Kick-off: waiter robot for the rental fleet

A firm that rents equipment to restaurants wants a robot that carries dishes from kitchen to table. It is a waiter's figure on a wheeled base, with three trays. Units go from site to site by van. Chairs knock them, guests lean on them, and staff who were never trained on them move them about. We plan 300 a year. It is a middle-priced product, so cost matters, but breakdowns cost the customer more.

What it must do:
- Carry 5 kg on each tray. Each tray takes a 250 mm plate with a glass beside it. The lower trays take dishes 70 mm high.
- Hold the dishes 0.55 to 1.1 m above the floor, with every tray reaching at least 150 mm ahead of the base, clear of guests' feet.
- Stand 1.5 to 1.75 m tall, pass a 700 mm gap and turn round in a 1 m aisle.
- Travel at 0.6 m/s. Stop within 0.3 m when the emergency stop is pressed or power fails. Stand loaded on a 1 in 12 ramp.
- Keep its grip on floors 5 mm out of true under its wheels.
- Work 12 hours on a charge, at 24 V and 35 W on average.
- Follow the track already laid at the sites: 30 mm magnetic tape and RFID floor cards, both readable up to 30 mm above the floor.
- Stop for people and furniture.
- Let staff choose a table from behind, and guests send it off from either side.
- Roll by hand when switched off or flat.
- Weigh under 60 kg, for two people to lift.
- Let one technician reach batteries, fuses and boards on site.

It works indoors and is wiped down daily. No cables may show.

We are a sheet-metal and plastics workshop. We have no laminating room, and at this volume there is money for very few moulds.

---

The trays hang out in front of the base, so the first question is what stops the robot from falling on its face. I carry 45 kg as the nominal mass. My sum of the pieces is nearer 50 kg, an estimate until one is weighed, so I work forces out at 65 kg loaded. On the 1 in 12 ramp that pulls with 65 × 9.81 × sin 4.8° = 53 N.

**Wheels under the trays**

The skirt swells toward the floor, so each lower tray has to stand further forward to clear it. The lowest reaches 479 mm ahead of the base's middle and the top one 407. The base's nose is at 240, so the top tray, the worst, reaches 167 mm past it. That leaves only 17 mm for a longer base.

I consider drive wheels in the middle with castors before and behind. The drive wheels would need springs to keep their grip, and the dishes would load the front castors instead. Nor would those castors support the trays any better. Swinging inside the hem, they need 69 mm round the swivel, and when trailing they touch the floor 30 mm behind it.

So the drive wheels go in front, 168 mm ahead of the middle, with their tyres close to the hem. The batteries go as far back as they can. I estimate the empty mass centre at 183 mm behind the axle: 50 × 9.81 × 0.183 = 90 N m holds the robot down. The dishes' centre lies 104 mm ahead of the axle and takes off 15 × 9.81 × 0.104 = 15 N m. About 75 N m remains, and the drive wheels carry two thirds of the loaded weight, so grip grows with load.

Four wheels fixed to a stiff plate would lift one on a floor 5 mm out of true. A single rear castor cures that, but leaves a narrow triangle against a sideways push. I put two castors, 284 mm apart, on a rocking steel bar, 362 × 70 × 12. Rubber buffers stop it at 1.5 degrees, which is 7 mm across the castors. Within that the robot stands on three points; beyond it, a wheel starts to lose its load.

**Moving and stopping**

A 100 mm wheel turns at 115 rpm for 0.6 m/s. I buy right-angle gear motors of 132 rpm and 2.25 N m, which give 45 N at each tyre. Each loaded drive wheel carries about 210 N, against 500 N allowed across the motor's shaft. Steering by the difference between the wheels lets it turn on the spot.

The stop must work without power, so each motor has a spring-applied brake of 0.06 N m. Through 25 to 1 that is 1.5 N m a wheel, or 60 N for both. It holds the ramp's 53 N, and stops 65 kg from 0.6 m/s in 0.6² / (2 × 60/65) = 0.20 m. The emergency stop's contact lies in series with the coil of the relay that feeds both motor drivers. Pressing it cuts the drive and closes the brakes, while the logic stays alive. A release button, fed ahead of the power switch, lifts the brakes while it is held.

Two 12 V 22 Ah lead-acid blocks hold 528 Wh against 35 × 12 = 420 Wh. Lithium would be lighter, but here the weight is ballast. Taking 8 kg away 310 mm behind the axle would cost 24 N m of the 75.

**A figure that carries only itself**

Loaded trays on a plastic shell would make it creep. Instead one bent steel tube, 22 × 2, runs from hand to hand inside the arms and is bolted by a welded bracket to a 30 × 30 × 2 column on the chassis. The dishes and an estimated 5 kg of rack weigh 196 N. At 267 mm from the column that is 52 N m, about 36 MPa at the column's drilled wall. In the tube the worst section is the hole for the rear post that carries the rack: about 73 MPa if the welded post is counted as nothing. A guest who leans on the lowest tray until the castors lift more than triples that, so there the weld has to make good the hole.

The rack is two bent plates of 2 mm stainless, which stand wiping. Their flanges carry the top and bottom trays, and riveted ledges carry the middle one.

With no laminating room, and with injection moulds for shells this size out of reach at 300 a year, I form the figure from 3 mm ABS in halves: front and rear for body and head, left and right for the forearms. That asks for 2 degrees of draft, rounded recesses and routed openings. Hollow tools fix only the outside of skirt and torso, so their inner ribs and plates, routed from 10 mm ABS, stand 2 mm off the wall on gap-filling adhesive. The trays are formed too, 450 × 340 × 22. The one mould goes to the face frame, which holds eye boards and camera on small bosses and the microphone in a tube. Chassis, motor mounts and board panel are laser-cut steel, powder coated.

**Seeing, wiring and reaching things**

Two guide sensors and the card reader hang under an aluminium carrier, which leaves the tape's field alone, 20 and 22 mm above the floor. An ultrasonic sensor looks out of a groove in the base. Two infrared sensors under the top tray dip 20 degrees, to find table edges that the one below would miss.

The main, driver and fuse boards share one upright panel on the column with the switchgear. Three looms climb the column to a junction board under the waist, and leads go on from there inside the arms and neck. Where four of them cross from the forearms to the rack, a cover on each rack plate hides them. It is bent from 1 mm aluminium, powder coated, and held by the two screws of the key.

The chassis is built first, with rocker, drives, sensors and panel. The shell is bonded round the arm frame, lowered over the column and bolted through the open back and the screen's opening. Then come head, screen, batteries, rear skirt and rack, and last the keys, lead covers and top tray. For service the rear skirt comes off by three screws, and a hatch in it, held by four, gives quick access to breaker, fuses and main board. A drive unit comes out downward, so for that the robot must be raised.

**Check against the brief**

- Payload, 5 kg a tray: met by calculation for the steel frame under a still load, 73 MPa against a yield of 235; fatigue at its welds is to be worked out. The trays' own sag and the lean on a tray's edge are to be tested. A full lean on one corner can put 240 N on one hand: 240 × 0.521 + 31 = 156 N m, about 270 MPa in the tube against a yield of 235, which would leave that arm bent. That is a miss: the tube must be stronger, sized for the harder lean that a steadier base allows.
- Plates and dishes: met. The flat floor is about 399 × 289 mm, and the tightest place, under the lead covers, leaves 80 mm.
- Tray heights and reach: met, with floors at 637, 783 and 936 mm and at least 167 mm of reach.
- Height, gap and aisle: met at 1,595 mm tall, 572 mm wide and a turning circle of about 0.86 m.
- Speed: met, but held to 0.3 m/s near tables. Stop: 0.20 m by calculation once the brakes grip. That leaves 0.10 / 0.6 = 0.17 s for relay and brakes to act; it is met if they do, which is to be timed. Ramp: 60 N against 53 holds on paper, but the margin is thin, so it is to be tested with worn brakes. It needs brakes of 0.09 N m, which hold 90 N but stop it harder: with gears of 70% efficiency at 90 / 0.7 / 65 = 2.0 m/s², and at 2.3 the castors lift even without a hand on the stop button. So these brakes wait for the steadier base; whether the castors stay down and the glasses upright is to be tested fully loaded.
- Uneven floor: met, 7 mm.
- 12 hours at 24 V and 35 W: met with new batteries. Once they have lost a fifth of their capacity, at the latest, it is gone. Blocks of 26 Ah would keep it: 624 × 0.8 = 499 Wh. They are 125 mm thick instead of 77, so the new base must make room for them.
- Track: met, at 20 and 22 mm.
- Stopping for people and furniture: missed at full speed, else to be tested. An edge level with the middle tray's rim is seen only 0.16 m before the tray arrives, and braking at 1.2 m/s² takes 0.15 m. Near tables, which it knows by the floor cards, the controller therefore holds it to 0.3 m/s, from which braking takes 0.3² / (2 × 1.2) = 0.04 m. There is no bumper; a wheel that lags while its current rises stops the drive. Sensors must watch the trays' whole front from further off; how far is to be worked out.
- Controls: met, with a screen in the back and a key on each side of the rack.
- Rolling by hand: missed when flat, met while the breaker is on and the batteries hold 18 V; the robot stops work at 22 V. Below 18 V the brakes lift only on the charger, so it rolls no further than the charger's lead. The brakes need a hand release that staff can work from outside the skirt and that springs back.
- Mass: met, 45 kg nominal and about 50 by my sum.
- Service access: met. Three screws free the rear skirt, and batteries, fuses and the panel's boards lie open behind it; the heaviest of them is a battery of 6.3 kg.
- Hidden cables: met. Four short leads, to the keys and infrared sensors, would be bare between forearms and rack, where a seated guest could see them under the top tray. The cover on each rack plate hides them: its inner wall ends 931 − 928 = 3 mm under the plate's top flange, and its front flap 3 mm under the hand.
- Daily wiping: not shown. The hatch's slots open toward the boards and need a baffle against drips, and ABS and acrylic are to be tried with the sites' cleaners.
- Van and chairs: open. How the robot is lashed down is to be worked out, and the 3 mm skirt is to be knocked with a chair.
- Cost: not costed; that must be done before release.

One main weak spot is a forward push on a fully loaded robot. With 75 N m to hold it, 63 N at the shoulders, 72 N on the stop button or 240 N down on the lowest tray's front edge lifts the castors. Those are for a robot that stands. While the brakes stop it, with gears of 70% efficiency at 60 / 0.7 / 65 = 1.32 m/s², only 75 × (1 − 1.32 / 2.3) = 32 N m is left, and 31 N on the stop button is enough. Another is a backward push on an empty one with its castors swung forward: 50 × 9.81 × 0.101 = 50 N m, or 42 N at the shoulders. Against a push from the side, with its castors swung inward, an empty one has at most 50 × 9.81 × 0.133 = 65 N m, or 55 N at the shoulders. Guests lean on it, so the base must be longer at both ends, wider and heavier; how much is to be worked out within the aisle, the 700 mm gap, the trays' reach and 60 kg. The robot is for level floors and must not run down ramps loaded.

None of these changes is in the model that follows yet. Next:
1. Settle base, batteries and arms.
2. Choose brakes and sensors; release waits for both, for the tests and for the costing.

design.py (build123d, millimetres) builds the pieces and their assembly, and ends with product, the parts list, where each made piece names the folder of its shop programs. Its other words: bodies: what moves as one, the first standing still; joins: how the copies of a body hold; joints: a tree, each at 0 in the pose drawn; stops: copies that meet at the end of a range; rolls: how it runs on the floor; cables: drawn only; order: each copy with the way it comes from, and how far; show: about six seconds of the product at work; along: threaded on before the wire is fixed; carries: the load of its use; yearly: how many are made in a year; spec: the ratings, loads, sizes and flows of such a product; drives: what moves each axis; tools: tool points with their payload. Part 1 of 4:

FILE: design.py
"""Restaurant waiter robot: a rigid figure with three trays on a base with two braked drive wheels in front and two castors on a rocker behind. It faces -y; its left is +x."""
import functools
import math
from bisect import bisect
from itertools import accumulate

from build123d import *


SIDES = (1, -1)  # left, right
FRONT, REAR = -1, 1
UP, DOWN = (Align.CENTER, Align.CENTER, Align.MIN), (Align.CENTER, Align.CENTER, Align.MAX)
CLEAR = {3: 3.4, 4: 4.5, 5: 5.5, 6: 6.6, 8: 9}  # clearance holes, ISO 273 medium
PITCH = {3: 0.5, 4: 0.7, 5: 0.8, 6: 1, 8: 1.25}
REAMED, LEAD_IN = 0.2, 0.4  # what a reamer takes out, and the chamfer at its hole's mouth
EDGE_BREAK = 0.3  # brushed on to the cut edges of bare sheet that a hand meets

# ---- The figure
WALL = 3
SEAM = 42  # front and rear halves meet in this upright plane
DRAFT = 2
GLUE, BUTT = 0.1, 0.18  # glue films on a wall and between two shells' trimmed edges
# Hollow tools fix only the outside of skirt and torso. Their halves are held by it in a nest, and their liners stand back from the wall on a bead of adhesive,
# which takes up a rim of 2.5 to 3.8 and 0.75 of forming: it comes out 0.5 to 3.4 thick.
BOND = 2
SHUT = 1.5  # the gap beside and above the rear skirt, which comes off
INSET_PLAY = 0.3  # round the visor and the speaker pod
HEM, WAIST, CHIN, CROWN = 30, 950, 1294, 1595
ARM_X = 187
# height, half width, front, rear, fullness in front and behind (2 is an ellipse)
SKIRT = [(10, 286, -239, 238, 3.9, 3), (90, 286, -240, 237, 3.9, 3), (200, 276, -229, 226, 3.7, 2.9), (400, 247, -194, 200, 3.3, 2.7),
         (600, 210, -148, 173, 2.9, 2.5), (760, 171, -105, 149, 2.6, 2.4), (865, 132, -74, 129, 2.5, 2.4), (928, 110, -59, 120, 2.5, 2.4),
         (990, 110, -59, 120, 2.5, 2.4)]
CHEST = [(920, 110, -59, 120, 2.5, 2.4), (960, 110, -59, 120, 2.5, 2.4), (1010, 133, -80, 122, 2.8, 2.5), (1060, 152, -107, 126, 2.9, 2.7),
         (1105, 160, -117, 129, 2.8, 2.8), (1150, 162, -99, 130, 2.6, 2.8), (1192, 163, -63, 126, 2.4, 2.7), (1223, 161, -33, 115, 2.2, 2.4),
         (1238, 138, -22, 106, 2.1, 2.2), (1250, 92, -16, 101, 2, 2), (1261, 60, -14, 98, 2, 2), (1278, 53, -11, 95, 2, 2), (1325, 53, -11, 95, 2, 2)]
HEAD = [(1270, 53, -11, 95, 2, 2), (1304, 53, -11, 95, 2, 2), (1321, 70, -31, 108, 2, 2), (1350, 102, -62, 140, 2.1, 2),
        (1385, 123, -86, 165, 2.3, 2), (1420, 133, -95, 180, 2.5, 2), (1460, 136, -96, 187, 2.6, 2), (1500, 131, -88, 183, 2.6, 2),
        (1538, 114, -68, 167, 2.3, 2), (1566, 86, -42, 138, 2.1, 2), (1585, 51, -8, 99, 2, 2), (1593, 23, 19, 67, 2, 2), (CROWN, 6, 36, 48, 2, 2)]
# height, inner x, outer x, front, rear, fullness
UPPER_ARM = [(925, 146, 228, 1, 83, 2.2), (1010, 146, 228, -4, 85, 2.2), (1100, 137, 229, -14, 93, 2.2), (1165, 124, 228, -19, 96, 2.2),
             (1200, 114, 218, -14, 92, 2.2), (1219, 108, 198, -1, 81, 2.1), (1229, 104, 162, 19, 63, 2), (1231, 104, 136, 30, 54, 2)]
# inner y and z, outer y and z, half width: round the elbow to the finger tips
FOREARM = [(1, 970, 83, 970, 41), (1, 945, 83, 935, 41), (-4, 932, 71, 889, 40), (-14, 927, 33, 862, 39), (-35, 926, -20, 858, 38),
           (-110, 926, -110, 864, 35), (-210, 925, -210, 880, 27), (-270, 926, -270, 884, 30), (-315, 926, -315, 885, 31),
           (-342, 922, -342, 890, 23), (-353, 915, -353, 898, 12), (-355, 910, -355, 903, 5)]
FOREARM_FULL = 2.2
ARMPIT_R = {0: 6, WALL: 8.9}  # the blend between chest and arm, outside and inside
EAR_Z, EAR_TIP, EAR_R, EAR_FLANK, EAR_BLEND = 1460, 169, 48, 45, 30
GROOVE_Z, GROOVE_H, GROOVE_Y, GROOVE_FLAT, GROOVE_SWEEP, GROOVE_R = 179, 50, -182, 120, 33, 120  # the band round the front of the base
GROOVE_LIP, POCKET_LIP, ROOT, POCKET_DRAFT, POCKET_R = 8, 9, 5, 10, 14  # edge radii and draft of what is sunk into a shell
LINER = 10  # ABS plate that is bonded in behind the seams
RIB_W, RIB_Z, RIB_DOWEL_Z = 26, (140, 938), (170, 540, 910)
DOWEL_D, DOWEL_HOLE, RIB_DOWEL_L, MOUNT_DOWEL_L = 5, 5.1, 20, 10  # ISO 2338
COVER_SLOT, COVER_HOLE, COVER_WASHER = (15, 7.5), 7, (12, 4.3, 1)  # the rear skirt's room round its dowels and its screws; washers to ISO 7093
SHOULDER_RIB_W, SHOULDER_RIB_X = 12, 70  # it runs from the elbow plate to this far from the middle
FOREARM_RIB_Y, HAND_RIB_Y = -150, -285
HEAD_RIB_W, HEAD_RIB_ARC = 16, 136
HAND_SLOT, HAND_SLOT_Y, NECK_BORE, ELBOW_NOTCH, ELBOW_PLAY = (140, 70), 56, 60, (44, 10), 3  # ways through the waist, neck and elbow plates
# the rectangles (x, y, width, depth) that the skirt's wall trims to its blocks
FRONT_BLOCK, REAR_BLOCK, WAIST_BLOCK = (250, -30, 120, 100), (0, 225, 120, 60), (0, 125, 50, 60)
FRONT_BLOCK_SCREWS, REAR_BLOCK_SCREW = ((204, -60), (204, 0)), (46, 205)
HEM_SEAT, WAIST_SEAT_Y = (40, 235.7, 4), 120  # x, y and lean of the rear skirt under its lower screws, y under its upper one
INSERT_D, INSERT_L = 5, 8  # heat-set insert M4
FIXING = (12, 24, 4)  # tapped steel plates bonded behind the wall
JUNCTION, JUNCTION_Z, JUNCTION_HOLES, PILLAR = (66, 114), 868, (14, 56), (5.5, 6)  # the loom's board on the column's back; its pillars' flats and threads
PILLAR_UNDERCUT = 1.5 * PITCH[3]
JUNCTION_U, JUNCTION_ROWS = 16, (-49, -38, -18, -6, 6, 18, 38, 49)
JUNCTION_PLUGS = {"power": (1, 0), "signal": (-1, 0), "voice": (1, 1), "speaker": (-1, 1), "left key": (1, 2), "right key": (-1, 2), "left infrared": (1, 3), "right infrared": (-1, 3),
                  "left eye": (1, 4), "right eye": (-1, 4), "release button": (1, 5), "stop button": (-1, 5), "power button": (-1, 6), "screen": (1, 7), "microphone": (-1, 7)}  # side and row
M8_SOCKET, M8_HOLE = (8, 10), 10  # the keyed sockets of sensors and keys, IEC 61076-2-104
M8_ELBOW, M8_TAIL = 12.5, 33  # the infrared sensors' angled plugs: from the socket to the elbow, and down from there to the lead's first bend
ARM_SLOT, ARM_SLOT_Y, ARM_SLOT_Z = (30, 12), -234, 894  # cable ways in the forearms, which pass an M8 plug

# ---- Face
VISOR_W, VISOR_H, VISOR_Z, VISOR_SIDE_R, VISOR_R = 220, 146, 1443, 200, 22
EYE_D, EYE_X, EYE_Z, EYE_Y, EYE_L, PUPIL_D, EYE_PLAY = 28, 46, 1444, -94.5, 16, 8, 0.2
CAMERA_HOLE = 15
MIC_HOLE, MIC_Z, MIC_Y, MIC_SEAT = 3.5, 1416, -85.5, (10, 4)
FRAME_LAP, FRAME_T, MOULD_DRAFT = (7, 11), 3, 1  # the face frame laps the shell and the visor
GATE_TAB, GATE_TAB_Y = 8, -30  # its tabs, and their rear faces
BRIDGE_Y, BRIDGE_Z, FACE_BOARD_Y, FACE_BOSS_D, FACE_PILOT = -57, (1408, 1466), -70, 5.5, 1.7
EYE_BOARD, EYE_BOARD_PITCH, EYE_BOARD_HOLE, CAMERA_PITCH, FACE_WINDOW = (44, 32), 37, 2.4, 28, 20
PCB = 1.6

# ---- Back and belly
CONSOLE_Y, CONSOLE_Z, CONSOLE = 92, 1104, (200, 192)
SCREEN_Z, SCREEN_WINDOW, SCREEN_HOLES, SCREEN_BEZEL = 1128, (176, 106), (150, 120), (188, 130, 5)  # the case of a 7 inch panel of 165 x 100
BUTTON_X, BUTTON_Z, BUTTON_HOLE = 55, 1036, 22.3  # stop, power and brake release in a row; IEC 60947-5-1 mounting hole
BAY_Y, BAY_Z, BAY_LEAN, BAY = 168, 458, 7.7, (232, 330)  # the sunk seat of the service hatch
HATCH, HATCH_V, HATCH_WINDOW, HATCH_HOLES = (222, 272, 3), 24, (192, 236), (208, 200)  # the way to breaker, fuses and main board
HATCH_SLOT, HATCH_SLOT_PITCH, HATCH_SLOT_ROWS, HATCH_SLOT_V = (60, 4), (76, 10), 5, 75
SOCKET_V, SOCKET_HOLE = -138, 16.2  # GX16 charge socket
POD_Y, POD_Z, POD_LEAN, POD_D, POD_BODY, POD_PROUD, POD_DEEP = -80, 845, 16, 90, 83, 5, 12
POD_HOLE, POD_RINGS, POD_RING_PITCH, POD_PILOT, SPEAKER_PITCH = 3, 5, 6, 2.3, 53
SONAR, SONAR_PITCH = (42, 46, 46), 26  # width, height, depth

# ---- Trays and rack
TRAY_L, TRAY_W, TRAY_H, TRAY_R, TRAY_T, TRAY_RIM, TRAY_FLARE = 450, 340, 22, 50, 3, 8, 32
# centre y, underside z, screws (x, y) on the left side
TRAYS = {"top": (-237, 933, ((153, -129), (ARM_X, -306))), "middle": (-269, 780, ((195, -190), (195, -294))), "bottom": (-309, 634, ((195, -205), (195, -370)))}
RACK_T, RACK_X, LEDGE_X = 2, 229, 175
RACK_TOP_Y, RACK_TOP_X, RACK_FOOT_Y, RACK_STRIP = (-319, -70), 122, (-381, -130), 16
RACK_WEB_Y = ((-294, -140), (-330, -178))  # the web's front and rear edge, at its top and at its foot
IR_X, IR_Z, IR_TAB, IR_HOLE = 138, 905, (32, 46), 18.3  # M18 barrel
IR_DIP = 20  # the beams cross the heights of the two lower trays, and of a table's top, 0.16 to 0.58 m before the trays get there; they pass over dishes to 80 high
LEDGE_L, LEDGE_H, RIVET_PITCH, RIVET_DROP, RIVET_HOLE = 140, 28, 88, 18, 4.1
KEY, KEY_Y, KEY_Z, KEY_PITCH = (86, 30), -220, 852, 60  # an 86 wall box, screws 60 apart
KEY_SOCKET_V, DRIVER_HOLE = 18, 10  # the key's socket above its middle; the way for a driver to the lower trays' screws
CLINCH_HOLE, STANDOFF_HOLE, STANDOFF_H = 5.4, 4.2, 8  # self-clinching M4 nuts and M3 standoffs
LEAD_COVER_T, LEAD_COVER_X, LEAD_COVER_Y = 1, 122, (-296, -180)
LEAD_COVER_Z = (845, 864, 914, 928)  # its foot on the rack's web, its floor, and the tops of its flaps and its inner wall
LEAD_COVER_NOTCH = ((100, 882), (69, 872))  # the forearm's way through the front and the rear flap: width and underside

# ---- Frame
COLUMN, COLUMN_WALL, COLUMN_Y, COLUMN_TOP = 30, 2, -5, 1185
CAP_PLUG, CAP_H = 8, 12  # the pointed cap leads the waist plate on to the column
FOOT, FOOT_HOLES = (110, 64, 8), (80, 38)
COLUMN_BOLTS, RIVET_NUT_HOLE, RIVET_NUT_HEAD = (1088, 1172), 9, 1.5
TUBE_D, TUBE_WALL, TUBE_R, SHOULDER_Z, FOREARM_Z, HAND_Y = 22, 2, 44, 1190, 904, -335
POST_D, POST_Y, POST_THREAD = 10, (-80, TRAYS["top"][2][1][1]), 12
SADDLE, SADDLE_HOLE, WELD_CHAMFER = (52, 26, 4), 10.2, 14  # carries the rack's web on each hand's post
BRACKET_W, BRACKET_T, BRACKET_Z, BRACKET_SET = 56, 4, 1064, 4  # its slots set the arms' height in their shells
TIE_Z, TIE, TIE_HEAD, LOOM_LEADS = (673, 718), (4.8, 1.3), (8, 7.9, 5.6), {"power": (7, 5), "signal": (-6, 6), "voice": (0.8, 3)}  # x and diameter on the column's back

# ---- Base
# The tyres stand as far forward as the hem allows, and batteries and rocker as far back; nothing but the wheels comes within 20 of the floor.
# With 3 x 5 kg the drive wheels carry two thirds of the weight, 75 N m right the robot, and the castors stay down to 2.3 m/s2 of braking.
# The castors' rocker makes it stand on three points, so that both drive wheels keep their load on a floor that is 7 mm out of true.
CHASSIS_T, CHASSIS_X, CHASSIS_Y, CHASSIS_R = 6, 217, (-220, 215), 80
CHASSIS_WINDOWS, WHEEL_NOTCH = [(0, -135, 96, 140), (155, -25, 50, 100), (-155, -25, 50, 100)], (152, 74)  # the notch's x, and its end behind the axle
ROCKER, ROCKER_Y, ROCKER_GAP = (362, 70, 12), 146, 6  # bright flat bar, and its room under the chassis
ROCKER_PIN, ROCKER_PIN_DEEP, ROCKER_BUSH, ROCKER_PLAY = (8, 30), 18, (15, 1, 10, 9, 8.05), 0.1  # ISO 2338; the bush's flange, body and bore; end play a side
ROCKER_PIN_HOLE = 7.98  # reamed H7, so that the m6 pins are 0.011 to 0.035 tight
ROCKER_BLOCK, ROCKER_BLOCK_PITCH = (50, 12, 25), 32
BUFFER, BUFFER_X = (30, 30, 4), 61  # the rocker's rubber stops
CASTORS = [(side * 142, ROCKER_Y) for side in SIDES]  # they swivel just inside the hem
CASTOR_D, CASTOR_W, CASTOR_H, CASTOR_TRAIL, CASTOR_PLATE, CASTOR_PITCH = 75, 25, 100, 30, (77, 67, 2.5), (61.5, 51.5)
BATTERY, BATTERY_Y, BATTERY_POST = (181, 77, 167), 142, (72, 22)  # 12 V 22 Ah block
POST_PAD, POST_STUD, BOOT = (20, 20, 1.5), (12, 4), (32, 11.6, 8, 20)  # the boot: across, bore, rim and height
BOX_T, BOX_H, BOX_HOLES = 2, 30, (120, 46)
CUSHION = (60, 20, 2.6)  # 4 mm foam, squeezed by a third, takes up the batteries' tolerance
PAD, PAD_T, PAD_R, PAD_HOLE = (2 * BATTERY[0], BATTERY[1]), 4, 6, 10
STRAP, STRAP_SLOT, BUCKLE = (25, 1.2), (34, 6), (32, 36, 9)
EARTH, LUG_W, LUG_T, LUG_L, LUG_BARREL = (-70, 85), 8.5, 1.7, 15.75, (4.8, 7)  # the frame's one tie to 0 V
BUSHES, BUSH_HOLE = [(119, 60), (-119, 60), (0, 45)], 20  # for the leads of both drives and of the floor sensors, with their plugs
CARRIER_T, CARRIER_Z, CARRIER_X, CARRIER_FLANGE, CARRIER_Y, CARRIER_HOLES = 2, 42, 50, 21, (-220, 78), (124, 220)
GUIDE, GUIDE_Y, READER, READER_Y, SENSOR_PITCH = (150, 17, 22), (-210, 68), (80, 80, 20), -147, 50  # both guides lie clear of the motors' magnets

# ---- Board panel, upright on the column's back; places are as seen from behind
PANEL, PANEL_T, PANEL_Z, PANEL_PITCH = (300, 250), 2, 480, 228
DRIVER, DRIVER_AT = (84, 70), [(-side * 103, 60) for side in SIDES]
MAIN, MAIN_AT = (110, 84), (0, 60)
VOICE, VOICE_AT = (70, 40), (109, -98)
FUSE_BOARD, FUSE_BOARD_AT = (100, 76), (94, -22)
BOARD_EDGE, BOARD_HOLE, PLUG_H = 4, 3.2, 7
FUSE_PLUGS = {"battery": (-39, -20), "relay": (-38, 10), "left driver": (0, 30), "right driver": (30, 30), "loom": (42, 10), "converter": (12, -30), "charger": (-10, -30),
              "interlock": (-28, 31), "earth": (33, -30)}
PEG_HOLE, PEGS = 3, {"battery": (12.3, -3), "relay": (16, 3)}  # the two heavy sockets' pegs: their pitch, and how far they stand off the pins
DRIVER_PLUGS = {"supply": (-28, -2), "motor": (36, 0), "signal": (-6, -29), "brake": (-26, -29)}
MAIN_PLUGS = {**{name: (-37.5 + 15 * k, -35) for k, name in enumerate(("front guide", "rear guide", "reader", "sonar", "left encoder", "right encoder"))},
              "supply": (-37, 35), "voice": (-20, 35), "interlock": (-2, 35), "loom": (24, 35), "left driver": (44, -10), "right driver": (44, 10)}
CONVERTER, CONVERTER_AT, CONVERTER_PITCH = (58, 44, 22), (-118, -58), 70
RAIL_L, RAIL_AT, RAIL_PITCH = 112, (-19, -58), 98  # top-hat rail 35 x 7.5 to IEC 60715
RAIL_H, RAIL_GEAR = 7.5, {"fuse": (-52, 18, 78, 52), "breaker": (-24, 36, 80, 62), "relay": (9, 28, 76, 60)}  # place and size

# ---- Drive unit; x is measured along the left axle
AXLE_Y, WHEEL_D, WHEEL_W, WHEEL_X, HUB_D, TREAD_R = -168, 100, 25, 155, 82, 4
HUB_RECESS, HUB_BOSS, HUB_PLAY, END_WASHER = (72, 9), 30, 0.02, (22, 3)
GEARBOX_X, GEARBOX, GEARBOX_BOSS, GEARBOX_PITCH, BOSS_PLAY = 146, (58, 54), (32, 3), 36, 0.3
MOUNT_T, MOUNT_X, MOUNT_Y, MOUNT_Z, MOUNT_R = 4, 74, (-220, -102), 23, 6
MOUNT_SCREWS, MOUNT_DOWELS = ((84, -208), (130, -208), (84, -114)), ((107, -208), (84, -134))
MOUNT_DOWEL_SEAT = 4.98  # reamed H7 in the chassis, so that the m6 dowels are 0.012 to 0.032 tight
MOUNT_FOOT, MOUNT_KNEE = 56, 98  # the cheek narrows from this height to its foot, which lies inside the tyre's outline
SHAFT_D, SHOULDER_D, SHAFT_THREAD = 12, 15, 16
KEY_B, KEY_L, KEY_T1, KEY_T2 = 4, 16, 2.5, 1.8  # DIN 6885 A

AXLE_Z = WHEEL_D / 2
PIVOT_Z, ROCKER_TOP = CASTOR_H + ROCKER[2] / 2, CASTOR_H + ROCKER[2]
CHASSIS_Z = ROCKER_TOP + ROCKER_GAP
ROCKER_SWING = round(math.degrees(math.atan((ROCKER_GAP - BUFFER[2]) / (BUFFER_X + BUFFER[0] / 2))), 1)
ROCKER_SEAT = ROCKER[1] / 2 + ROCKER_PLAY + ROCKER_BUSH[1]  # from the rocker's middle to each block
PLATE_TOP = CHASSIS_Z + CHASSIS_T
BATTERY_Z = PLATE_TOP + BOX_T + PAD_T
BATTERY_TOP = BATTERY_Z + BATTERY[2]
BOX = (2 * BATTERY[0] + 2 * CUSHION[2], BATTERY[1] + 2 * CUSHION[2])
HUB_Z, HUB_END = WHEEL_X - GEARBOX_X, WHEEL_X - GEARBOX_X + WHEEL_W  # out from the gearbox's face
HUB_MID, SHAFT_END = (HUB_Z + HUB_END) / 2, HUB_END - 0.5
RACK_TOP, LEDGE_TOP, RACK_FOOT = (TRAYS[level][1] for level in ("top", "middle", "bottom"))
LEDGE_Y = sum(y for _, y in TRAYS["middle"][2]) / 2
POST_Z = FOREARM_Z - TUBE_D / 2 - 1
POST_L = RACK_TOP - RACK_T - POST_Z
BRACKET_Y = COLUMN_Y + COLUMN / 2 + RIVET_NUT_HEAD
CARRIER_MID = sum(CARRIER_Y) / 2
REAR_BLOCK_Z, WAIST_BLOCK_Z = CHASSIS_Z - LINER, WAIST - 1.5 * LINER
PANEL_BOLTS = (PANEL_Z - PANEL_PITCH / 2, PANEL_Z + PANEL_PITCH / 2)


def back_plane(y, z, lean=0, x=0):
    """A seat in the back; its second axis points up."""
    return Plane((x, y, z), x_dir=(-1, 0, 0), z_dir=(0, math.cos(math.radians(lean)), math.sin(math.radians(lean))))


CONSOLE_PLANE, BAY_PLANE = back_plane(CONSOLE_Y, CONSOLE_Z), back_plane(BAY_Y, BAY_Z, BAY_LEAN)
SCREEN_PLANE, BUTTON_PLANE = back_plane(CONSOLE_Y, SCREEN_Z), back_plane(CONSOLE_Y, BUTTON_Z)
HATCH_PLANE, SOCKET_PLANE = (BAY_PLANE.shift_origin(BAY_PLANE.from_local_coords((0, v))) for v in (HATCH_V, SOCKET_V))
POD_PLANE = Plane((0, POD_Y, POD_Z), x_dir=(1, 0, 0), z_dir=(0, -math.cos(math.radians(POD_LEAN)), math.sin(math.radians(POD_LEAN))))
PANEL_PLANE, JUNCTION_PLANE = back_plane(BRACKET_Y, PANEL_Z), back_plane(COLUMN_Y + COLUMN / 2, JUNCTION_Z)
HEM_SEATS = [back_plane(HEM_SEAT[1], REAR_BLOCK_Z + LINER / 2, HEM_SEAT[2], side * HEM_SEAT[0]) for side in SIDES]
WAIST_SEAT = back_plane(WAIST_SEAT_Y, WAIST_BLOCK_Z + LINER / 2)
SKIRT_SEATS = [*HEM_SEATS, WAIST_SEAT]
SONAR_PLANE = Plane((0, GROOVE_Y, GROOVE_Z), x_dir=(1, 0, 0), z_dir=(0, -1, 0))
IR_FOLD = RACK_TOP_Y[0] - 4 * RACK_T
IR_PLANE = Plane((0, IR_FOLD + (RACK_TOP - IR_Z) * math.tan(math.radians(IR_DIP)), IR_Z), x_dir=(1, 0, 0), z_dir=Vector(0, -1, 0).rotate(Axis.X, IR_DIP))


def corners(w, h, x=0, y=0):
    return [(x + i * w / 2, y + j * h / 2) for i in (-1, 1) for j in (-1, 1)]


def board_holes(size, at=(0, 0)):
    return corners(size[0] - 2 * BOARD_EDGE, size[1] - 2 * BOARD_EDGE, *at)


def both(points):
    return [(side * x, y) for x, y in points for side in SIDES]


def junction_place(name):
    side, row = JUNCTION_PLUGS[name]
    return -side * JUNCTION_U, JUNCTION_ROWS[row]


ROCKER_SCREWS = corners(ROCKER_BLOCK_PITCH, 2 * ROCKER_SEAT + ROCKER_BLOCK[1], 0, ROCKER_Y)
CASTOR_SCREWS = [p for at in CASTORS for p in corners(*CASTOR_PITCH, *at)]
HEM_SCREWS, REAR_BLOCK_SCREWS = both(FRONT_BLOCK_SCREWS), both([REAR_BLOCK_SCREW])
CARRIER_SCREWS = corners(*CARRIER_HOLES, 0, CARRIER_MID)
CHASSIS_TAPS = {5: CARRIER_SCREWS + HEM_SCREWS + REAR_BLOCK_SCREWS + corners(*BOX_HOLES, 0, BATTERY_Y) + [EARTH] + ROCKER_SCREWS, 6: both(MOUNT_SCREWS)}
ROCKER_TAPS = [(x, y - ROCKER_Y) for x, y in CASTOR_SCREWS]
BATTERY_POSTS = both((BATTERY[0] / 2 + k * BATTERY_POST[0], BATTERY_Y - BATTERY_POST[1]) for k in (1, -1))  # plus, minus, and the two of the link
SENSOR_Y = (*GUIDE_Y, READER_Y)
SENSOR_SCREWS = both((SENSOR_PITCH / 2, y) for y in SENSOR_Y)
STANDOFFS = [p for size, at in ((DRIVER, DRIVER_AT[0]), (DRIVER, DRIVER_AT[1]), (MAIN, MAIN_AT), (VOICE, VOICE_AT), (FUSE_BOARD, FUSE_BOARD_AT)) for p in board_holes(size, at)]
CONVERTER_NUTS = [(CONVERTER_AT[0], CONVERTER_AT[1] + k * CONVERTER_PITCH / 2) for k in (-1, 1)]
RAIL_NUTS = [(RAIL_AT[0] + k * RAIL_PITCH / 2, RAIL_AT[1]) for k in (-1, 1)]
JUNCTION_SCREWS = corners(*JUNCTION_HOLES)
FACE_SCREWS = both((EYE_X + k * EYE_BOARD_PITCH / 2, EYE_Z) for k in (-1, 1)) + corners(CAMERA_PITCH, CAMERA_PITCH, 0, EYE_Z)


# ---------------------------------------------------------------- bodies of the figure

def even(rows, count):
    """Rows at even steps, on curves that pass through the given ones and never overshoot them."""
    steps = [max(math.dist(a[:2], b[:2]), math.dist(a[2:4], b[2:4]), abs(a[4] - b[4])) for a, b in zip(rows, rows[1:])]
    rates = [[(v - u) / h for u, v in zip(a, b)] for a, b, h in zip(rows, rows[1:], steps)]
    slopes = [rates[0], *([2 * p * q / (p + q) if p * q > 0 else 0 for p, q in zip(a, b)] for a, b in zip(rates, rates[1:])), rates[-1]]
    out = []
    for i in range(count):
        s, k = i * sum(steps) / (count - 1), 0
        while k < len(steps) - 1 and s > steps[k]:
            s, k = s - steps[k], k + 1
        t, h = s / steps[k], steps[k]
        out.append([(1 + 2 * t) * (1 - t) ** 2 * a + t * (1 - t) ** 2 * h * p + t * t * (3 - 2 * t) * b + t * t * (t - 1) * h * q
                    for a, b, p, q in zip(rows[k], rows[k + 1], slopes[k], slopes[k + 1])])
    return out


def arch(row, side, spans):
    """Points on half a superellipse that stands on two feet just past the seam, with draft."""
    x0, z0, x1, z1, deep, n = row
    a, b, pull = Vector(x0, -1.5 * side, z0), Vector(x1, -1.5 * side, z1), Vector(0, side, 0)
    half, across, fine = (b - a).length / 2, (b - a).normalized(), []
    for k in range(121):
        t = k * math.pi / 120
        rise = (deep + 1.5) * abs(math.sin(t)) ** (2 / n) if k < 120 else 0
        out = (half - rise * math.tan(math.radians(DRAFT))) * math.copysign(abs(math.cos(t)) ** (2 / n), math.cos(t))
        fine.append((a + b) / 2 + across * out + pull * rise)
    run = [0, *accumulate((q - p).length for p, q in zip(fine, fine[1:]))]
    spots = [(bisect(run, s := run[-1] * k / spans) - 1, s) for k in range(1, spans)]
    return [fine[0], *(fine[i] + (fine[i + 1] - fine[i]) * ((s - run[i]) / (run[i + 1] - run[i])) for i, s in spots), fine[-1]]


def half_body(rows, side, inset, count, spans, at):
    """A smooth solid on one side of a seam; with an inset, the room inside it, which reaches further past the seam."""
    grid, wires = [arch(row, side, spans) for row in even(rows, count)], []
    for i, line in enumerate(grid):
        below, above = grid[max(i - 1, 0)], grid[min(i + 1, count - 1)]
        points = [p - (line[min(j + 1, spans)] - line[max(j - 1, 0)]).cross(above[j] - below[j]).normalized() * side * inset for j, p in enumerate(line)]
        if i in (0, count - 1):
            square = (line[0] - line[-1]).cross(Vector(0, 1, 0)).normalized()
            points = [p - square * (p - points[spans // 2]).dot(square) for p in points]
        past, spread = Vector(0, -side * (2 + 2 * inset), 0), (line[0] - line[-1]).normalized() * 0.1 * inset
        foot = [points[-1], points[-1] + past - spread, points[0] + past + spread, points[0]] if inset else [points[-1], points[0]]
        wires.append(at * Wire([Edge.make_spline(points, parameters=list(range(spans + 1))), *map(Edge.make_line, foot, foot[1:])]))
    return Solid.make_loft(wires)


def upright(rows, side):
    return [(-half, z, half, z, SEAM - front if side == FRONT else rear - SEAM, n[side == REAR]) for z, half, front, rear, *n in rows]


@functools.cache
def skirt_body(side, inset=0):
    return half_body(upright(SKIRT, side), side, inset, 34, 20, Pos(0, SEAM, 0))


@functools.cache
def chest_body(side, inset=0):
    return half_body(upright(CHEST, side), side, inset, 40, 16, Pos(0, SEAM, 0))


@functools.cache
def arm_body(side, inset=0):
    rows = [(x0, z, x1, z, SEAM - front if side == FRONT else rear - SEAM, n) for z, x0, x1, front, rear, n in UPPER_ARM]
    return half_body(rows, side, inset, 26, 10, Pos(0, SEAM, 0))


@functools.cache
def head_body(side, inset=0):
    return half_body(upright(HEAD, side), side, inset, 44, 14, Pos(0, SEAM, 0))


@functools.cache
def forearm_body(side, inset=0):
    return half_body([(*row[2:4], *row[:2], row[4], FOREARM_FULL) for row in FOREARM], -side, inset, 40, 10, Rot(0, 0, 90))


def ears(inset):
    """Two round-tipped cones on the sides of the head."""
    r = EAR_R - inset
    tip, tangent = EAR_TIP - inset, Vector(EAR_TIP - EAR_R + r * math.sqrt(0.5), SEAM + r * math.sqrt(0.5))
    with BuildPart() as pair:
        with BuildSketch(Plane.XY.offset(EAR_Z)):
            with BuildLine():
                RadiusArc((tip, SEAM), tangent, -r)
                Polyline(tangent, tangent + (-EAR_FLANK, EAR_FLANK), (tangent.X - 70, SEAM), (tip, SEAM))
            make_face()
        revolve(axis=Axis((0, SEAM, EAR_Z), (1, 0, 0)))
        mirror(about=Plane.YZ)
    return pair.part


def groove(inset):
    """The band that is sunk round the front of the base and runs out at its sides."""
    reach = SKIRT[0][1] + 44
    end = GROOVE_Y + (reach - GROOVE_FLAT) * math.tan(math.radians(GROOVE_SWEEP))
    with BuildPart() as cut:
        with BuildSketch(Plane.XY.offset(GROOVE_Z)) as plan:
            Polygon((-reach, -reach), (reach, -reach), (reach, end), (GROOVE_FLAT, GROOVE_Y), (-GROOVE_FLAT, GROOVE_Y), (-reach, end), align=None)
            fillet(plan.vertices().filter_by(lambda v: abs(v.X) < reach - 1), GROOVE_R)
            if inset:
                offset(amount=inset, kind=Kind.INTERSECTION)
        extrude(amount=GROOVE_H, both=True)
        with BuildSketch(Plane.YZ):  # floor and roof open toward the front
            rise = [(y, GROOVE_H / 2 + inset + (GROOVE_Y - y) * math.tan(math.radians(DRAFT))) for y in (-reach - 10, 0)]
            Polygon(*[(y, GROOVE_Z - h) for y, h in rise], *[(y, GROOVE_Z + h) for y, h in rise[::-1]], align=None)
        extrude(amount=reach + 10, both=True, mode=Mode.INTERSECT)
        level = cut.faces().sort_by(Axis.Z)[0].edges() + cut.faces().sort_by(Axis.Z)[-1].edges()
        fillet(level.filter_by(lambda e: e.center().Y > -reach + 1 and abs(e.center().X) < reach - 1), ROOT + inset)
    return cut.part


def pocket(plane, size, inset):
    """A drafted recess with a flat floor on the plane."""
    grow = inset * math.tan(math.radians(45 - POCKET_DRAFT / 2))
    with BuildPart() as cut:
        with BuildSketch(plane.offset(-inset)):
            RectangleRounded(size[0] + 2 * grow, size[1] + 2 * grow, POCKET_R + grow)
        extrude(amount=70, taper=-POCKET_DRAFT)
        fillet(cut.faces().sort_by(Axis(plane.origin, plane.z_dir))[0].edges(), ROOT + inset)
    return cut.part


def sunk(body, cutter, lip, inset):
    """The body less a recess, with a rounded lip."""
    cut, skin = body - cutter, body.faces().sort_by(SortBy.AREA)[-1]
    return cut.fillet(lip - inset, [e for e in new_edges(body, cutter, combined=cut) if skin.distance_to(e @ 0.5) < 0.01])


def skirt_bodies(side, inset):
    recess = (groove(inset), GROOVE_LIP) if side == FRONT else (pocket(BAY_PLANE, BAY, inset), POCKET_LIP)
    return [sunk(skirt_body(side, inset), *recess, inset)]


@functools.cache
def torso_bodies(side, inset):
    """Chest and upper arms, blended along their creases; they end just past the seam."""
    chest = chest_body(side, inset) if side == FRONT else sunk(chest_body(side, inset), pocket(CONSOLE_PLANE, CONSOLE, inset), POCKET_LIP, inset)
    near = Pos(0, SEAM + side * 199, WAIST) * Box(700, 400, 900)
    chest, arm = chest & near, arm_body(side, inset) & near
    arms = [arm, arm.mirror(Plane.YZ)]
    bust = (chest + arms).solid()
    return [bust.fillet(ARMPIT_R[inset], [e for e in new_edges(chest, *arms, combined=bust) if side * (e.center().Y - SEAM) > LINER])]


@functools.cache
def head_bodies(side, inset):
    """Skull and ears, blended; they end just past the seam."""
    near = Pos(0, SEAM + side * 199, EAR_Z) * Box(700, 400, 900)
    skull, pair = head_body(side, inset) & near, (ears(inset) & near).solids()
    head = (skull + pair).solid()
    return [head.fillet(EAR_BLEND + inset, [e for e in new_edges(skull, *pair, combined=head) if side * (e.center().Y - SEAM) > LINER])]


def half_shell(bodies, side, bottom, top, gap=BUTT):
    """One wall's thickness of the bodies, on one side of the seam and between two heights, with a gap to the shells beside and above it."""
    outers, rooms = bodies(side, 0), bodies(side, WALL)
    with BuildPart() as trim:
        with Locations((0, SEAM + side * (200 + gap - BUTT), bottom + BUTT / 2)):
            Box(700, 400 - BUTT, top - bottom - gap, align=UP)
    halves = [outer & trim.part for outer in outers]
    with BuildPart() as shell:
        for half in halves:
            add(half)
        for room in rooms:
            add(room, mode=Mode.SUBTRACT)
    return shell.part


def to_wall(rooms, start, way, across):
    """The point along a ray where a liner, which reaches across to both sides of it, lies a bond line short of the walls."""
    start, way, across, reach = Vector(start), Vector(way), Vector(across), []
    for origin in (start - across, start, start + across):
        for room in rooms:
            hits = [(p - origin).dot(way) - GLUE / abs(normal.dot(way)) for p, normal in room.find_intersection_points(Axis(origin, way))]
            reach.append(max(hits))
    return start + way * min(reach)


def lining(rooms, x, z, angles):
    """The outline of a level liner about (x, SEAM), its middle at z; rooms(way) are the hollows that it lies in."""
    ways = [Vector(math.cos(math.radians(a)), math.sin(math.radians(a))) for a in angles]
    return [(p.X, p.Y) for p in (to_wall(rooms(way), (x, SEAM, z), way, (0, 0, LINER / 2)) for way in ways)]


def half_of(component):
    return REAR if component > 0 else FRONT


def visor_outline(grow):
    """Straight above and below, barrelled at the sides."""
    w, h, r = VISOR_W / 2 + grow, VISOR_H / 2 + grow, VISOR_SIDE_R + grow
    with BuildSketch() as outline:
        with Locations((0, VISOR_Z)):
            Rectangle(2 * w + 2, 2 * h)
        for side in SIDES:
            with Locations((side * (w - r), VISOR_Z)):
                Circle(r, mode=Mode.INTERSECT)
        fillet(outline.vertices().filter_by(lambda v: abs(v.Y - VISOR_Z) > 1), VISOR_R + grow)
    return outline.sketch


def face_prism(grow, taper=0):
    """The visor's outline, drawn forward from just before the seam."""
    root, deep = Plane.XZ.offset(LINER - SEAM), 160
    if not taper:
        return Solid.extrude(root * visor_outline(grow).face(), (0, -deep, 0))
    return loft([root.offset(s) * visor_outline(grow - s * math.tan(math.radians(taper))) for s in (0, deep)], ruled=True)


def face_cone(grow):
    """From the head's middle out through the visor's outline on the shell's inside, so that it crosses the wall about square."""
    middle, room, spans = Vector(0, SEAM, VISOR_Z), head_body(FRONT, WALL + GLUE), 6
    outline = [edge @ (k / spans) for edge in visor_outline(grow).wire().order_edges() for k in range(spans)]
    hits = [room.find_intersection_points(Axis((p.X, SEAM, p.Y), (0, -1, 0))) for p in outline]
    rays = [min((p for p, _ in hit), key=lambda p: p.Y) - middle for hit in hits + hits[:1]]
    fans = [rays[k:k + spans + 1] for k in range(0, len(outline), spans)]
    return Solid.make_loft([Wire([Edge.make_spline([middle - r * (s / r.Y) for r in fan]) for fan in fans]) for s in (LINER, 160)], ruled=True)


# ---------------------------------------------------------------- shells

def make_skirt_front():
    shell = half_shell(skirt_bodies, FRONT, HEM, WAIST)
    with BuildPart() as skirt:
        add(shell)
        with Locations(POD_PLANE):
            Cylinder(POD_BODY / 2 + GLUE, 40, mode=Mode.SUBTRACT)
        with BuildSketch(SONAR_PLANE):
            Circle(M8_HOLE / 2)
            with GridLocations(SONAR_PITCH, 0, 2, 1):
                Circle(CLEAR[3] / 2)
        extrude(amount=2 * WALL, both=True, mode=Mode.SUBTRACT)
    return skirt.part


def make_skirt_rear():
    """It comes off for batteries, boards and plugs: it hangs on the two upper dowels, four more line it up, and three screws hold it."""
    shell = half_shell(skirt_bodies, REAR, HEM, WAIST, SHUT)
    with BuildPart() as skirt:
        add(shell)
        with BuildSketch(HATCH_PLANE):
            RectangleRounded(*HATCH_WINDOW, 10)
            with GridLocations(*HATCH_HOLES, 2, 2):
                Circle(CLEAR[4] / 2)
            with Locations((0, SOCKET_V - HATCH_V)):
                Circle(SOCKET_HOLE / 2)
        extrude(amount=2 * WALL, both=True, mode=Mode.SUBTRACT)
        with Locations(*SKIRT_SEATS):
            Cylinder(COVER_HOLE / 2, 4 * WALL, mode=Mode.SUBTRACT)
    return skirt.part


def make_torso_front():
    return half_shell(torso_bodies, FRONT, WAIST, CHIN)


def make_torso_rear():
    shell = half_shell(torso_bodies, REAR, WAIST, CHIN)
    with BuildPart() as torso:
        add(shell)
        with BuildSketch(SCREEN_PLANE):
            RectangleRounded(*SCREEN_WINDOW, 5)
            with GridLocations(*SCREEN_HOLES, 2, 2):
                Circle(CLEAR[4] / 2)
            with Locations((0, BUTTON_Z - SCREEN_Z)), GridLocations(BUTTON_X, 0, 3, 1):
                Circle(BUTTON_HOLE / 2)
        extrude(amount=2 * WALL, both=True, mode=Mode.SUBTRACT)
    return torso.part


def make_head_front():
    shell, window = half_shell(head_bodies, FRONT, CHIN, CROWN + 1), face_prism(0)
    with BuildPart() as head:
        add(shell)
        add(window, mode=Mode.SUBTRACT)
    return head.part


def make_head_rear():
    return half_shell(head_bodies, REAR, CHIN, CROWN + 1)


def forearm_half(side):
    outer, room = forearm_body(side), forearm_body(side, WALL)
    with BuildPart() as half:
        add(outer)
        with Locations((side * 50, 0, WAIST - 100)):
            Box(100 - BUTT, 900, 200 - BUTT, mode=Mode.INTERSECT)
        add(room, mode=Mode.SUBTRACT)
        with Locations(*[(0, y, FOREARM_Z) for y in POST_Y]):  # the arm frame's posts come up through the seam
            Cylinder(POST_D / 2 + 1, 30, align=UP, mode=Mode.SUBTRACT)
        with BuildSketch(Plane.YZ):
            with Locations((ARM_SLOT_Y, ARM_SLOT_Z)):
                SlotOverall(*ARM_SLOT)
        extrude(amount=side * 50, mode=Mode.SUBTRACT)
    return half.part


def make_forearm_left_half():
    return forearm_half(1)


def make_forearm_right_half():
    return forearm_half(-1)


def make_visor():
    outer, room, blank = head_body(FRONT), head_body(FRONT, WALL), face_prism(-INSET_PLAY)
    with BuildPart() as visor:
        add(blank)
        add(outer, mode=Mode.INTERSECT)
        add(room, mode=Mode.SUBTRACT)
        with BuildSketch(Plane.XZ):
            with Locations(*both([(EYE_X, EYE_Z)])):
                Circle(EYE_D / 2)
            with Locations((0, EYE_Z)):
                Circle(CAMERA_HOLE / 2)
            with Locations((0, MIC_Z)):
                Circle(MIC_HOLE / 2)
        extrude(amount=120, mode=Mode.SUBTRACT)
    return visor.part


def make_eye_lens():
    with BuildPart() as lens:
        Cylinder((EYE_D - EYE_PLAY) / 2, EYE_L, align=DOWN)
        chamfer(lens.edges().filter_by(GeomType.CIRCLE).sort_by(Axis.Z)[-1], 0.5)
        Cylinder(PUPIL_D / 2, 1, align=DOWN, mode=Mode.SUBTRACT)
    return lens.part


def make_face_frame():
    """Lies behind the joint of shell and visor, and carries eye boards, camera and microphone; its rim ends square, at the wall's full thickness."""
    front, back = head_body(FRONT, WALL + GLUE), head_body(FRONT, WALL + GLUE + FRAME_T)
    outside, inside = face_cone(FRAME_LAP[0]), face_prism(-FRAME_LAP[1], -MOULD_DRAFT)
    bridge, middle, high = Plane.XZ.offset(-BRIDGE_Y), sum(BRIDGE_Z) / 2, BRIDGE_Z[1] - BRIDGE_Z[0]
    with BuildPart() as frame:
        add(outside)
        with Locations((0, GATE_TAB_Y, VISOR_Z)):  # a tab on each side, for the gate and the gripper
            Box(VISOR_W + 2 * FRAME_LAP[0] + 1, GATE_TAB, GATE_TAB, align=(Align.CENTER, Align.MAX, Align.CENTER))
        add(back, mode=Mode.SUBTRACT)
        with Locations((0, BRIDGE_Y + FRAME_T, middle)):  # the bridge's roots in both sides of the ring
            Box(VISOR_W, 4 * FRAME_T, high, align=(Align.CENTER, Align.MAX, Align.CENTER))
        add(inside, mode=Mode.SUBTRACT)
        with Locations((0, BRIDGE_Y + FRAME_T / 2, middle)):
            Box(VISOR_W, FRAME_T, high)
        add(front, mode=Mode.INTERSECT)
        with BuildSketch(bridge):
            with Locations((0, EYE_Z), *both([(EYE_X, EYE_Z)])):
                RectangleRounded(FACE_WINDOW, FACE_WINDOW + 4, 3)
        extrude(amount=-FRAME_T, taper=MOULD_DRAFT, mode=Mode.SUBTRACT)
        with BuildSketch(Plane.XZ.offset(-FACE_BOARD_Y)):
            with Locations(*FACE_SCREWS):
                Circle(FACE_BOSS_D / 2)
        extrude(amount=FACE_BOARD_Y - BRIDGE_Y, taper=-MOULD_DRAFT)
        with Locations(Plane.XZ.offset(-FACE_BOARD_Y)), Locations(*FACE_SCREWS):
            Cylinder(FACE_PILOT / 2, 7, align=DOWN, mode=Mode.SUBTRACT)
        with BuildSketch(Plane.XZ.offset(MIC_SEAT[1] - MIC_Y)):  # a tube holds the microphone up to the visor
            with Locations((0, MIC_Z)):
                Circle(MIC_SEAT[0] / 2 + 1.5)
        extrude(amount=MIC_Y - MIC_SEAT[1] - BRIDGE_Y, taper=-MOULD_DRAFT)
        with Locations(Plane.XZ.offset(-MIC_Y)), Locations((0, MIC_Z)):
            Cylinder(MIC_SEAT[0] / 2, MIC_SEAT[1], align=UP, mode=Mode.SUBTRACT)
            Cone(3.5, 4, BRIDGE_Y - MIC_Y + FRAME_T, align=DOWN, mode=Mode.SUBTRACT)
    return frame.part


def make_speaker_pod():
    skirt = skirt_body(FRONT).moved(POD_PLANE.location.inverse()).moved(Pos(0, 0, GLUE))
    with BuildPart() as pod:
        with Locations((0, 0, POD_PROUD)):
            Cylinder(POD_D / 2, POD_PROUD + POD_DEEP, align=DOWN)
        fillet(pod.edges().filter_by(GeomType.CIRCLE).sort_by(Axis.Z)[-1], 3)
        add(skirt, mode=Mode.SUBTRACT)  # the rim saddles on the belly
        with Locations((0, 0, -POD_DEEP)):
            Cylinder(POD_BODY / 2 + GLUE - INSET_PLAY, POD_DEEP + POD_PROUD - 2, align=UP)
            Cylinder(POD_BODY / 2 - 2.5, POD_DEEP + POD_PROUD - 2.5, align=UP, mode=Mode.SUBTRACT)
            with GridLocations(SPEAKER_PITCH, SPEAKER_PITCH, 2, 2):
                Cylinder(3.5, POD_DEEP + POD_PROUD - 2, align=UP)
                Cylinder(POD_PILOT / 2, 10, align=UP, mode=Mode.SUBTRACT)
        with BuildSketch():
            Circle(POD_HOLE / 2)
            for ring in range(1, POD_RINGS + 1):
                with PolarLocations(ring * POD_RING_PITCH, 6 * ring):
                    Circle(POD_HOLE / 2)
        extrude(amount=POD_PROUD, mode=Mode.SUBTRACT)
    return pod.part


def make_hatch():
    with BuildPart() as hatch:
        with BuildSketch():
            RectangleRounded(*HATCH[:2], 10)
            with GridLocations(*HATCH_HOLES, 2, 2):
                Circle(CLEAR[4] / 2, mode=Mode.SUBTRACT)
            with GridLocations(0, 2 * HATCH_SLOT_V, 1, 2), GridLocations(*HATCH_SLOT_PITCH, 2, HATCH_SLOT_ROWS):
                SlotOverall(*HATCH_SLOT, mode=Mode.SUBTRACT)
        extrude(amount=HATCH[2])
    return hatch.part


# ---------------------------------------------------------------- liners, bonded in behind the seams

def set_back(edge, by, closed=False):
    """Points that run anticlockwise along a wall, moved in from it."""
    points = [Vector(p) for p in edge]
    ends = (points[-1], points[0]) if closed else (points[0], points[-1])
    around = [ends[0], *points, ends[1]]
    return [p + (b - a).normalized().rotate(Axis.Z, 90) * by for a, p, b in zip(around, points, around[2:])]


def band(outer, inner):
    """The strip between two open curves."""
    with BuildSketch() as strip:
        with BuildLine():
            curves = Spline(outer), Spline(inner)
            for end in (0, 1):
                Line(curves[0] @ end, curves[1] @ end)
        make_face()
    return strip.sketch


def oval(edge):
    with BuildSketch() as outline:
        with BuildLine():
            Spline(edge, periodic=True)
        make_face()
    return outline.sketch


def make_bead(edge, closed=False, bare=None):
    """The adhesive between a liner's edge and the wall; bare gives the size and the middle of a box that is left free of it."""
    inner = set_back(edge, BOND, closed)
    section = oval(edge) - oval(inner) if closed else band(edge, inner)
    with BuildPart() as bead:
        extrude(section, amount=LINER, dir=(0, 0, 1))
        if bare:
            with Locations(bare[1]):
                Box(*bare[0], mode=Mode.SUBTRACT)
    return bead.part


@functools.cache
def rib_edge(z):
    """How far out the walls of both skirts lie beside the seam."""
    return min(to_wall([skirt_body(side, WALL)], (0, SEAM + side * LINER / 2, z), (1, 0, 0), (0, LINER / 2, 0)).X for side in (FRONT, REAR))


def skirt_edge():
    """Beside the seam: x outward, y up."""
    return [(rib_edge(z), z) for z in (RIB_Z[0] + k * (RIB_Z[1] - RIB_Z[0]) / 56 for k in range(57))]


def rib_dowels():
    return [(round(rib_edge(z) - (RIB_W + BOND) / 2), z) for z in RIB_DOWEL_Z]


def rib_outline():
    return band(set_back(skirt_edge(), BOND), [(x - RIB_W, z) for x, z in skirt_edge()])


def make_skirt_rib():
    outline, dowels = rib_outline(), rib_dowels()
    with BuildPart() as rib:
        extrude(outline, amount=LINER, dir=(0, 0, 1))
        with Locations(*dowels):
            Hole(DOWEL_HOLE / 2)
    return rib.part


def make_cover_rib():
    """In the rear skirt: a hole for the upper dowel, and upright slots for the others."""
    outline, dowels = rib_outline(), rib_dowels()
    with BuildPart() as rib:
        extrude(outline, amount=LINER, dir=(0, 0, 1))
        with BuildSketch():
            with Locations(*dowels[:-1]):
                SlotOverall(*COVER_SLOT, rotation=90)
            with Locations(dowels[-1]):
                Circle(COVER_HOLE / 2)
        extrude(amount=LINER, mode=Mode.SUBTRACT)
    return rib.part


@functools.cache
def shoulder_rays():
    x, z, foot = ARM_X - TUBE_R, SHOULDER_Z - TUBE_R, WAIST + LINER
    rays = [*((x, foot + k * (z - foot) / 10, 0) for k in range(10)), *((x, z, a) for a in (*range(0, 70, 7), *range(70, 90, 2))),
            *((x - k * (x - SHOULDER_RIB_X) / 9, z, 90) for k in range(10))]
    edge = []
    for x0, z0, a in rays:
        way = Vector(math.cos(math.radians(a)), 0, math.sin(math.radians(a)))
        edge.append((min((to_wall(torso_bodies(side, WALL), (x0, SEAM + side * LINER / 4, z0), way, (0, LINER / 4, 0)) for side in (FRONT, REAR)), key=way.dot), way))
    return edge


def shoulder_edge(less=0):
    """Behind the torso's seam, up the outside of the arm and over the shoulder: x outward, y up."""
    return [(p.X - way.X * less, p.Z - way.Z * less) for p, way in shoulder_rays()]

def make_shoulder_rib():
    outline = band(set_back(shoulder_edge(), BOND), shoulder_edge(SHOULDER_RIB_W))
    with BuildPart() as rib:
        extrude(outline, amount=LINER, dir=(0, 0, 1))
    return rib.part


def arm_rib(y):
    """Across the forearm, about the tube's axis: it rides on the tube and carries both halves; the leads pass under the tube."""
    ways = [Vector(math.cos(math.radians(a)), 0, math.sin(math.radians(a))) for a in range(-85, 90, 10)]
    half = [(p.X, p.Z - FOREARM_Z) for p in (to_wall([forearm_body(1, WALL)], (0, y, FOREARM_Z), way, (0, LINER / 2, 0)) for way in ways)]
    with BuildPart() as rib:
        with BuildSketch():
            with BuildLine():
                Spline(half + [(-x, z) for x, z in half[::-1]], periodic=True)
            make_face()
            with Locations((0, -TUBE_D)):
                SlotCenterToCenter(2 * TUBE_D, TUBE_D + 4 * GLUE, rotation=90, mode=Mode.SUBTRACT)
        extrude(amount=LINER, dir=(0, 0, 1))
    return rib.part


def make_forearm_rib():
    return arm_rib(FOREARM_RIB_Y)


def make_hand_rib():
    return arm_rib(HAND_RIB_Y)


def make_head_rib():
    """A hoop from cheek to cheek, about the ears' axis."""
    ways = [Vector(math.sin(a), 0, math.cos(a)) for a in (math.radians(HEAD_RIB_ARC * k / 30) for k in range(-30, 31))]
    reach = [min((to_wall([head_body(side, WALL)], start, way, (0, LINER / 4, 0)) - start).length
                 for side in (FRONT, REAR) for start in [Vector(0, SEAM + side * LINER / 4, EAR_Z)]) for way in ways]
    with BuildPart() as rib:
        with BuildSketch():
            with BuildLine():
                outer, inner = (Spline([(way.X * (r - less), way.Z * (r - less)) for way, r in zip(ways, reach)]) for less in (0, HEAD_RIB_W))
                for end in (0, 1):
                    Line(outer @ end, inner @ end)
            make_face()
        extrude(amount=LINER, dir=(0, 0, 1))
    return rib.part


@functools.cache
def waist_edge():
    return lining(lambda way: [body(half_of(way.Y), WALL) for body in (skirt_body, chest_body)], 0, WAIST, range(5, 360, 10))


def make_waist_plate():
    outline = oval(set_back(waist_edge(), BOND, True))
    with BuildPart() as plate:
        with BuildSketch():
            add(outline)
            with Locations((0, COLUMN_Y + RIVET_NUT_HEAD / 2)):  # slides down the column, past its rivet nuts
                Rectangle(COLUMN + 1, COLUMN + 1 + RIVET_NUT_HEAD, mode=Mode.SUBTRACT)
            with Locations((0, HAND_SLOT_Y)):  # for the leads, and the hand that fetches them
                SlotOverall(*HAND_SLOT, mode=Mode.SUBTRACT)
        extrude(amount=LINER)
    return plate.part


def make_waist_bead():
    """It leaves the rear skirt free."""
    return make_bead(waist_edge(), True, ((400, 200, LINER), (0, SEAM + 100, 0)))


@functools.cache
def neck_edge():
    return lining(lambda way: [body(half_of(way.Y), WALL) for body in (chest_body, head_body)], 0, CHIN, range(9, 360, 18))


def make_neck_plate():
    outline = oval(set_back(neck_edge(), BOND, True))
    with BuildPart() as plate:
        with BuildSketch():
            add(outline)
            with Locations((0, SEAM)):
                Circle(NECK_BORE / 2, mode=Mode.SUBTRACT)
        extrude(amount=LINER)
    return plate.part


@functools.cache
def elbow_edge():
    arms = {side: arm_body(side, WALL).moved(Pos(-ARM_X, 0, 0)) for side in (FRONT, REAR)}
    return lining(lambda way: [arms[half_of(way.Y)], *(forearm.mirror(Plane.YZ) if flip else forearm for flip in (0, 1)
                                                       for forearm in [forearm_body(half_of(way.X * (1 - 2 * flip)), WALL)])], 0, WAIST, range(9, 360, 18))


def make_elbow_plate():
    outline = oval(set_back(elbow_edge(), BOND, True))
    with BuildPart() as plate:
        with BuildSketch():
            add(outline)
            with Locations((0, SEAM + 2 * TUBE_D)):  # open to the rear for the arm frame
                SlotCenterToCenter(4 * TUBE_D, TUBE_D + ELBOW_PLAY, rotation=90, mode=Mode.SUBTRACT)
            with Locations((0, SEAM)):  # the leads are laid in here before the frame
                SlotOverall(*ELBOW_NOTCH, rotation=90, mode=Mode.SUBTRACT)
        extrude(amount=LINER)
    return plate.part


def make_elbow_bead():
    return make_bead(elbow_edge(), True, ((TUBE_D + ELBOW_PLAY, 100, 4 * LINER), (0, SEAM + 50, 0)))


@functools.cache
def block_edge(z, angles):
    """Along the skirt's wall; z is the block's underside."""
    return lining(lambda way: [skirt_body(half_of(way.Y), WALL)], 0, z + LINER / 2, angles)


def block_outline(block, edge):
    """The block's rectangle, trimmed along the edge."""
    with BuildSketch() as outline:
        with BuildLine():
            wall = Spline(edge)
            Polyline(wall @ 1, (0, SEAM), wall @ 0)
        make_face()
        with Locations(block[:2]):
            RectangleRounded(*block[2:], 8, mode=Mode.INTERSECT)
    return outline.sketch


def insert_holes(seats, z):
    """Blind, in a block's edge behind the rear skirt's screws."""
    with Locations(*[Pos(0, 0, -z) * seat.offset(-WALL - INSERT_L - 2).location for seat in seats]):
        Cylinder(INSERT_D / 2, 2 * INSERT_L, align=UP, mode=Mode.SUBTRACT)
        Cone(0, INSERT_D / 2, 0.3 * INSERT_D, align=DOWN, mode=Mode.SUBTRACT)


def hem_edge():
    return block_edge(PLATE_TOP, range(-34, 0, 4))


def make_hem_bead():
    strip = make_bead(hem_edge())
    with BuildPart() as bead:
        add(strip)
        with Locations(FRONT_BLOCK[:2]):
            Box(*FRONT_BLOCK[2:], 4 * LINER, mode=Mode.INTERSECT)
    return bead.part


def make_front_hem_block():
    outline = block_outline(FRONT_BLOCK, set_back(hem_edge(), BOND))
    with BuildPart() as block:
        extrude(outline, amount=LINER, dir=(0, 0, 1))
        with Locations(*FRONT_BLOCK_SCREWS):
            Hole(CLEAR[5] / 2)
    return block.part


def make_rear_hem_block():
    outline = block_outline(REAR_BLOCK, block_edge(REAR_BLOCK_Z, range(66, 115, 4)))
    with BuildPart() as block:
        extrude(outline, amount=LINER, dir=(0, 0, 1))
        with Locations(*REAR_BLOCK_SCREWS):
            Hole(CLEAR[5] / 2)
        insert_holes(HEM_SEATS, REAR_BLOCK_Z)
    return block.part


def make_waist_block():
    """Slid up to the fitted rear skirt, and bonded under the waist plate there."""
    outline = block_outline(WAIST_BLOCK, block_edge(WAIST_BLOCK_Z, range(58, 123, 8)))
    with BuildPart() as block:
        extrude(outline, amount=LINER, dir=(0, 0, 1))
        insert_holes([WAIST_SEAT], WAIST_BLOCK_Z)
    return block.part


def make_fixing_plate():
    with BuildPart() as plate:
        with BuildSketch():
            RectangleRounded(*FIXING[:2], 2)
            Circle(4 / 2, mode=Mode.SUBTRACT)  # M4
        extrude(amount=FIXING[2])
    return plate.part


# ---------------------------------------------------------------- trays and rack

def tray_dish(inset):
    """What lies above the underside of the tray's skin (inset 0) or above its top face (inset TRAY_T), up to well above its rim."""
    flare, root, lip = math.radians(TRAY_FLARE), 10, 3
    rim = TRAY_H - TRAY_T + inset
    less = TRAY_RIM + (TRAY_H - TRAY_T) * math.tan(flare) + inset * math.tan(math.pi / 4 - flare / 2)
    with BuildPart() as dish:
        with BuildSketch(Plane.XY.offset(inset)):
            RectangleRounded(TRAY_L - 2 * less, TRAY_W - 2 * less, TRAY_R - less)
        extrude(amount=rim - inset, taper=-TRAY_FLARE)
        fillet(dish.faces().sort_by(Axis.Z)[0].edges(), root - inset)
        with Locations((0, 0, rim)):
            Box(TRAY_L + 60, TRAY_W + 60, 20, align=UP)
        under = dish.faces().filter_by(Plane.XY).filter_by_position(Axis.Z, rim - 0.1, rim + 0.1)[0]
        fillet(under.inner_wires()[0].edges(), lip + inset)
    return dish.part


def tray(level):
    y, _, screws = TRAYS[level]
    under, over = tray_dish(0), tray_dish(TRAY_T)
    with BuildPart() as dish:
        with BuildSketch():
            RectangleRounded(TRAY_L, TRAY_W, TRAY_R)
        extrude(amount=TRAY_H + 1)
        add(under, mode=Mode.INTERSECT)
        add(over, mode=Mode.SUBTRACT)
        with Locations(*both((sx, sy - y) for sx, sy in screws)):
            Cylinder(CLEAR[4] / 2, 4 * TRAY_T, mode=Mode.SUBTRACT)
    return dish.part


def make_top_tray():
    return tray("top")


def make_middle_tray():
    return tray("middle")


def make_bottom_tray():
    return tray("bottom")


def bent_strip(points, t):
    """The section of a sheet whose one face runs along the points, with the metal to their left and inside radii of t."""
    points = [Vector(p) for p in points]
    ways = [(b - a).normalized() for a, b in zip(points, points[1:])]
    lefts = [Vector(-w.Y, w.X) * t for w in ways]
    other = [points[0] + lefts[0], *(p + (a + b) / (1 + a.dot(b) / t ** 2) for p, a, b in zip(points[1:], lefts, lefts[1:])), points[-1] + lefts[-1]]
    with BuildSketch() as section:
        with BuildLine():
            Polyline(*points, *other[::-1], close=True)
        make_face()
        for near, far, a, b in zip(points[1:], other[1:], ways, ways[1:]):
            for corner, r in zip((near, far), (2 * t, t) if a.cross(b).Z > 0 else (t, 2 * t)):
                fillet(section.vertices().sort_by_distance(corner)[0], r)
    return section.sketch


def edges_broken(blank, t):
    """A bent blank with its outline chamfered on both sides; its holes stay sharp, for the clinch nuts."""
    with BuildPart() as piece:
        add(blank)
        sides = piece.faces().filter_by(lambda f: 2 * f.area > t * f.outer_wire().length)
        borders = [edge for face in sides for edge in face.outer_wire().edges()]
        chamfer([edge for edge in borders if borders.count(edge) == 1], EDGE_BREAK)
    return piece.part
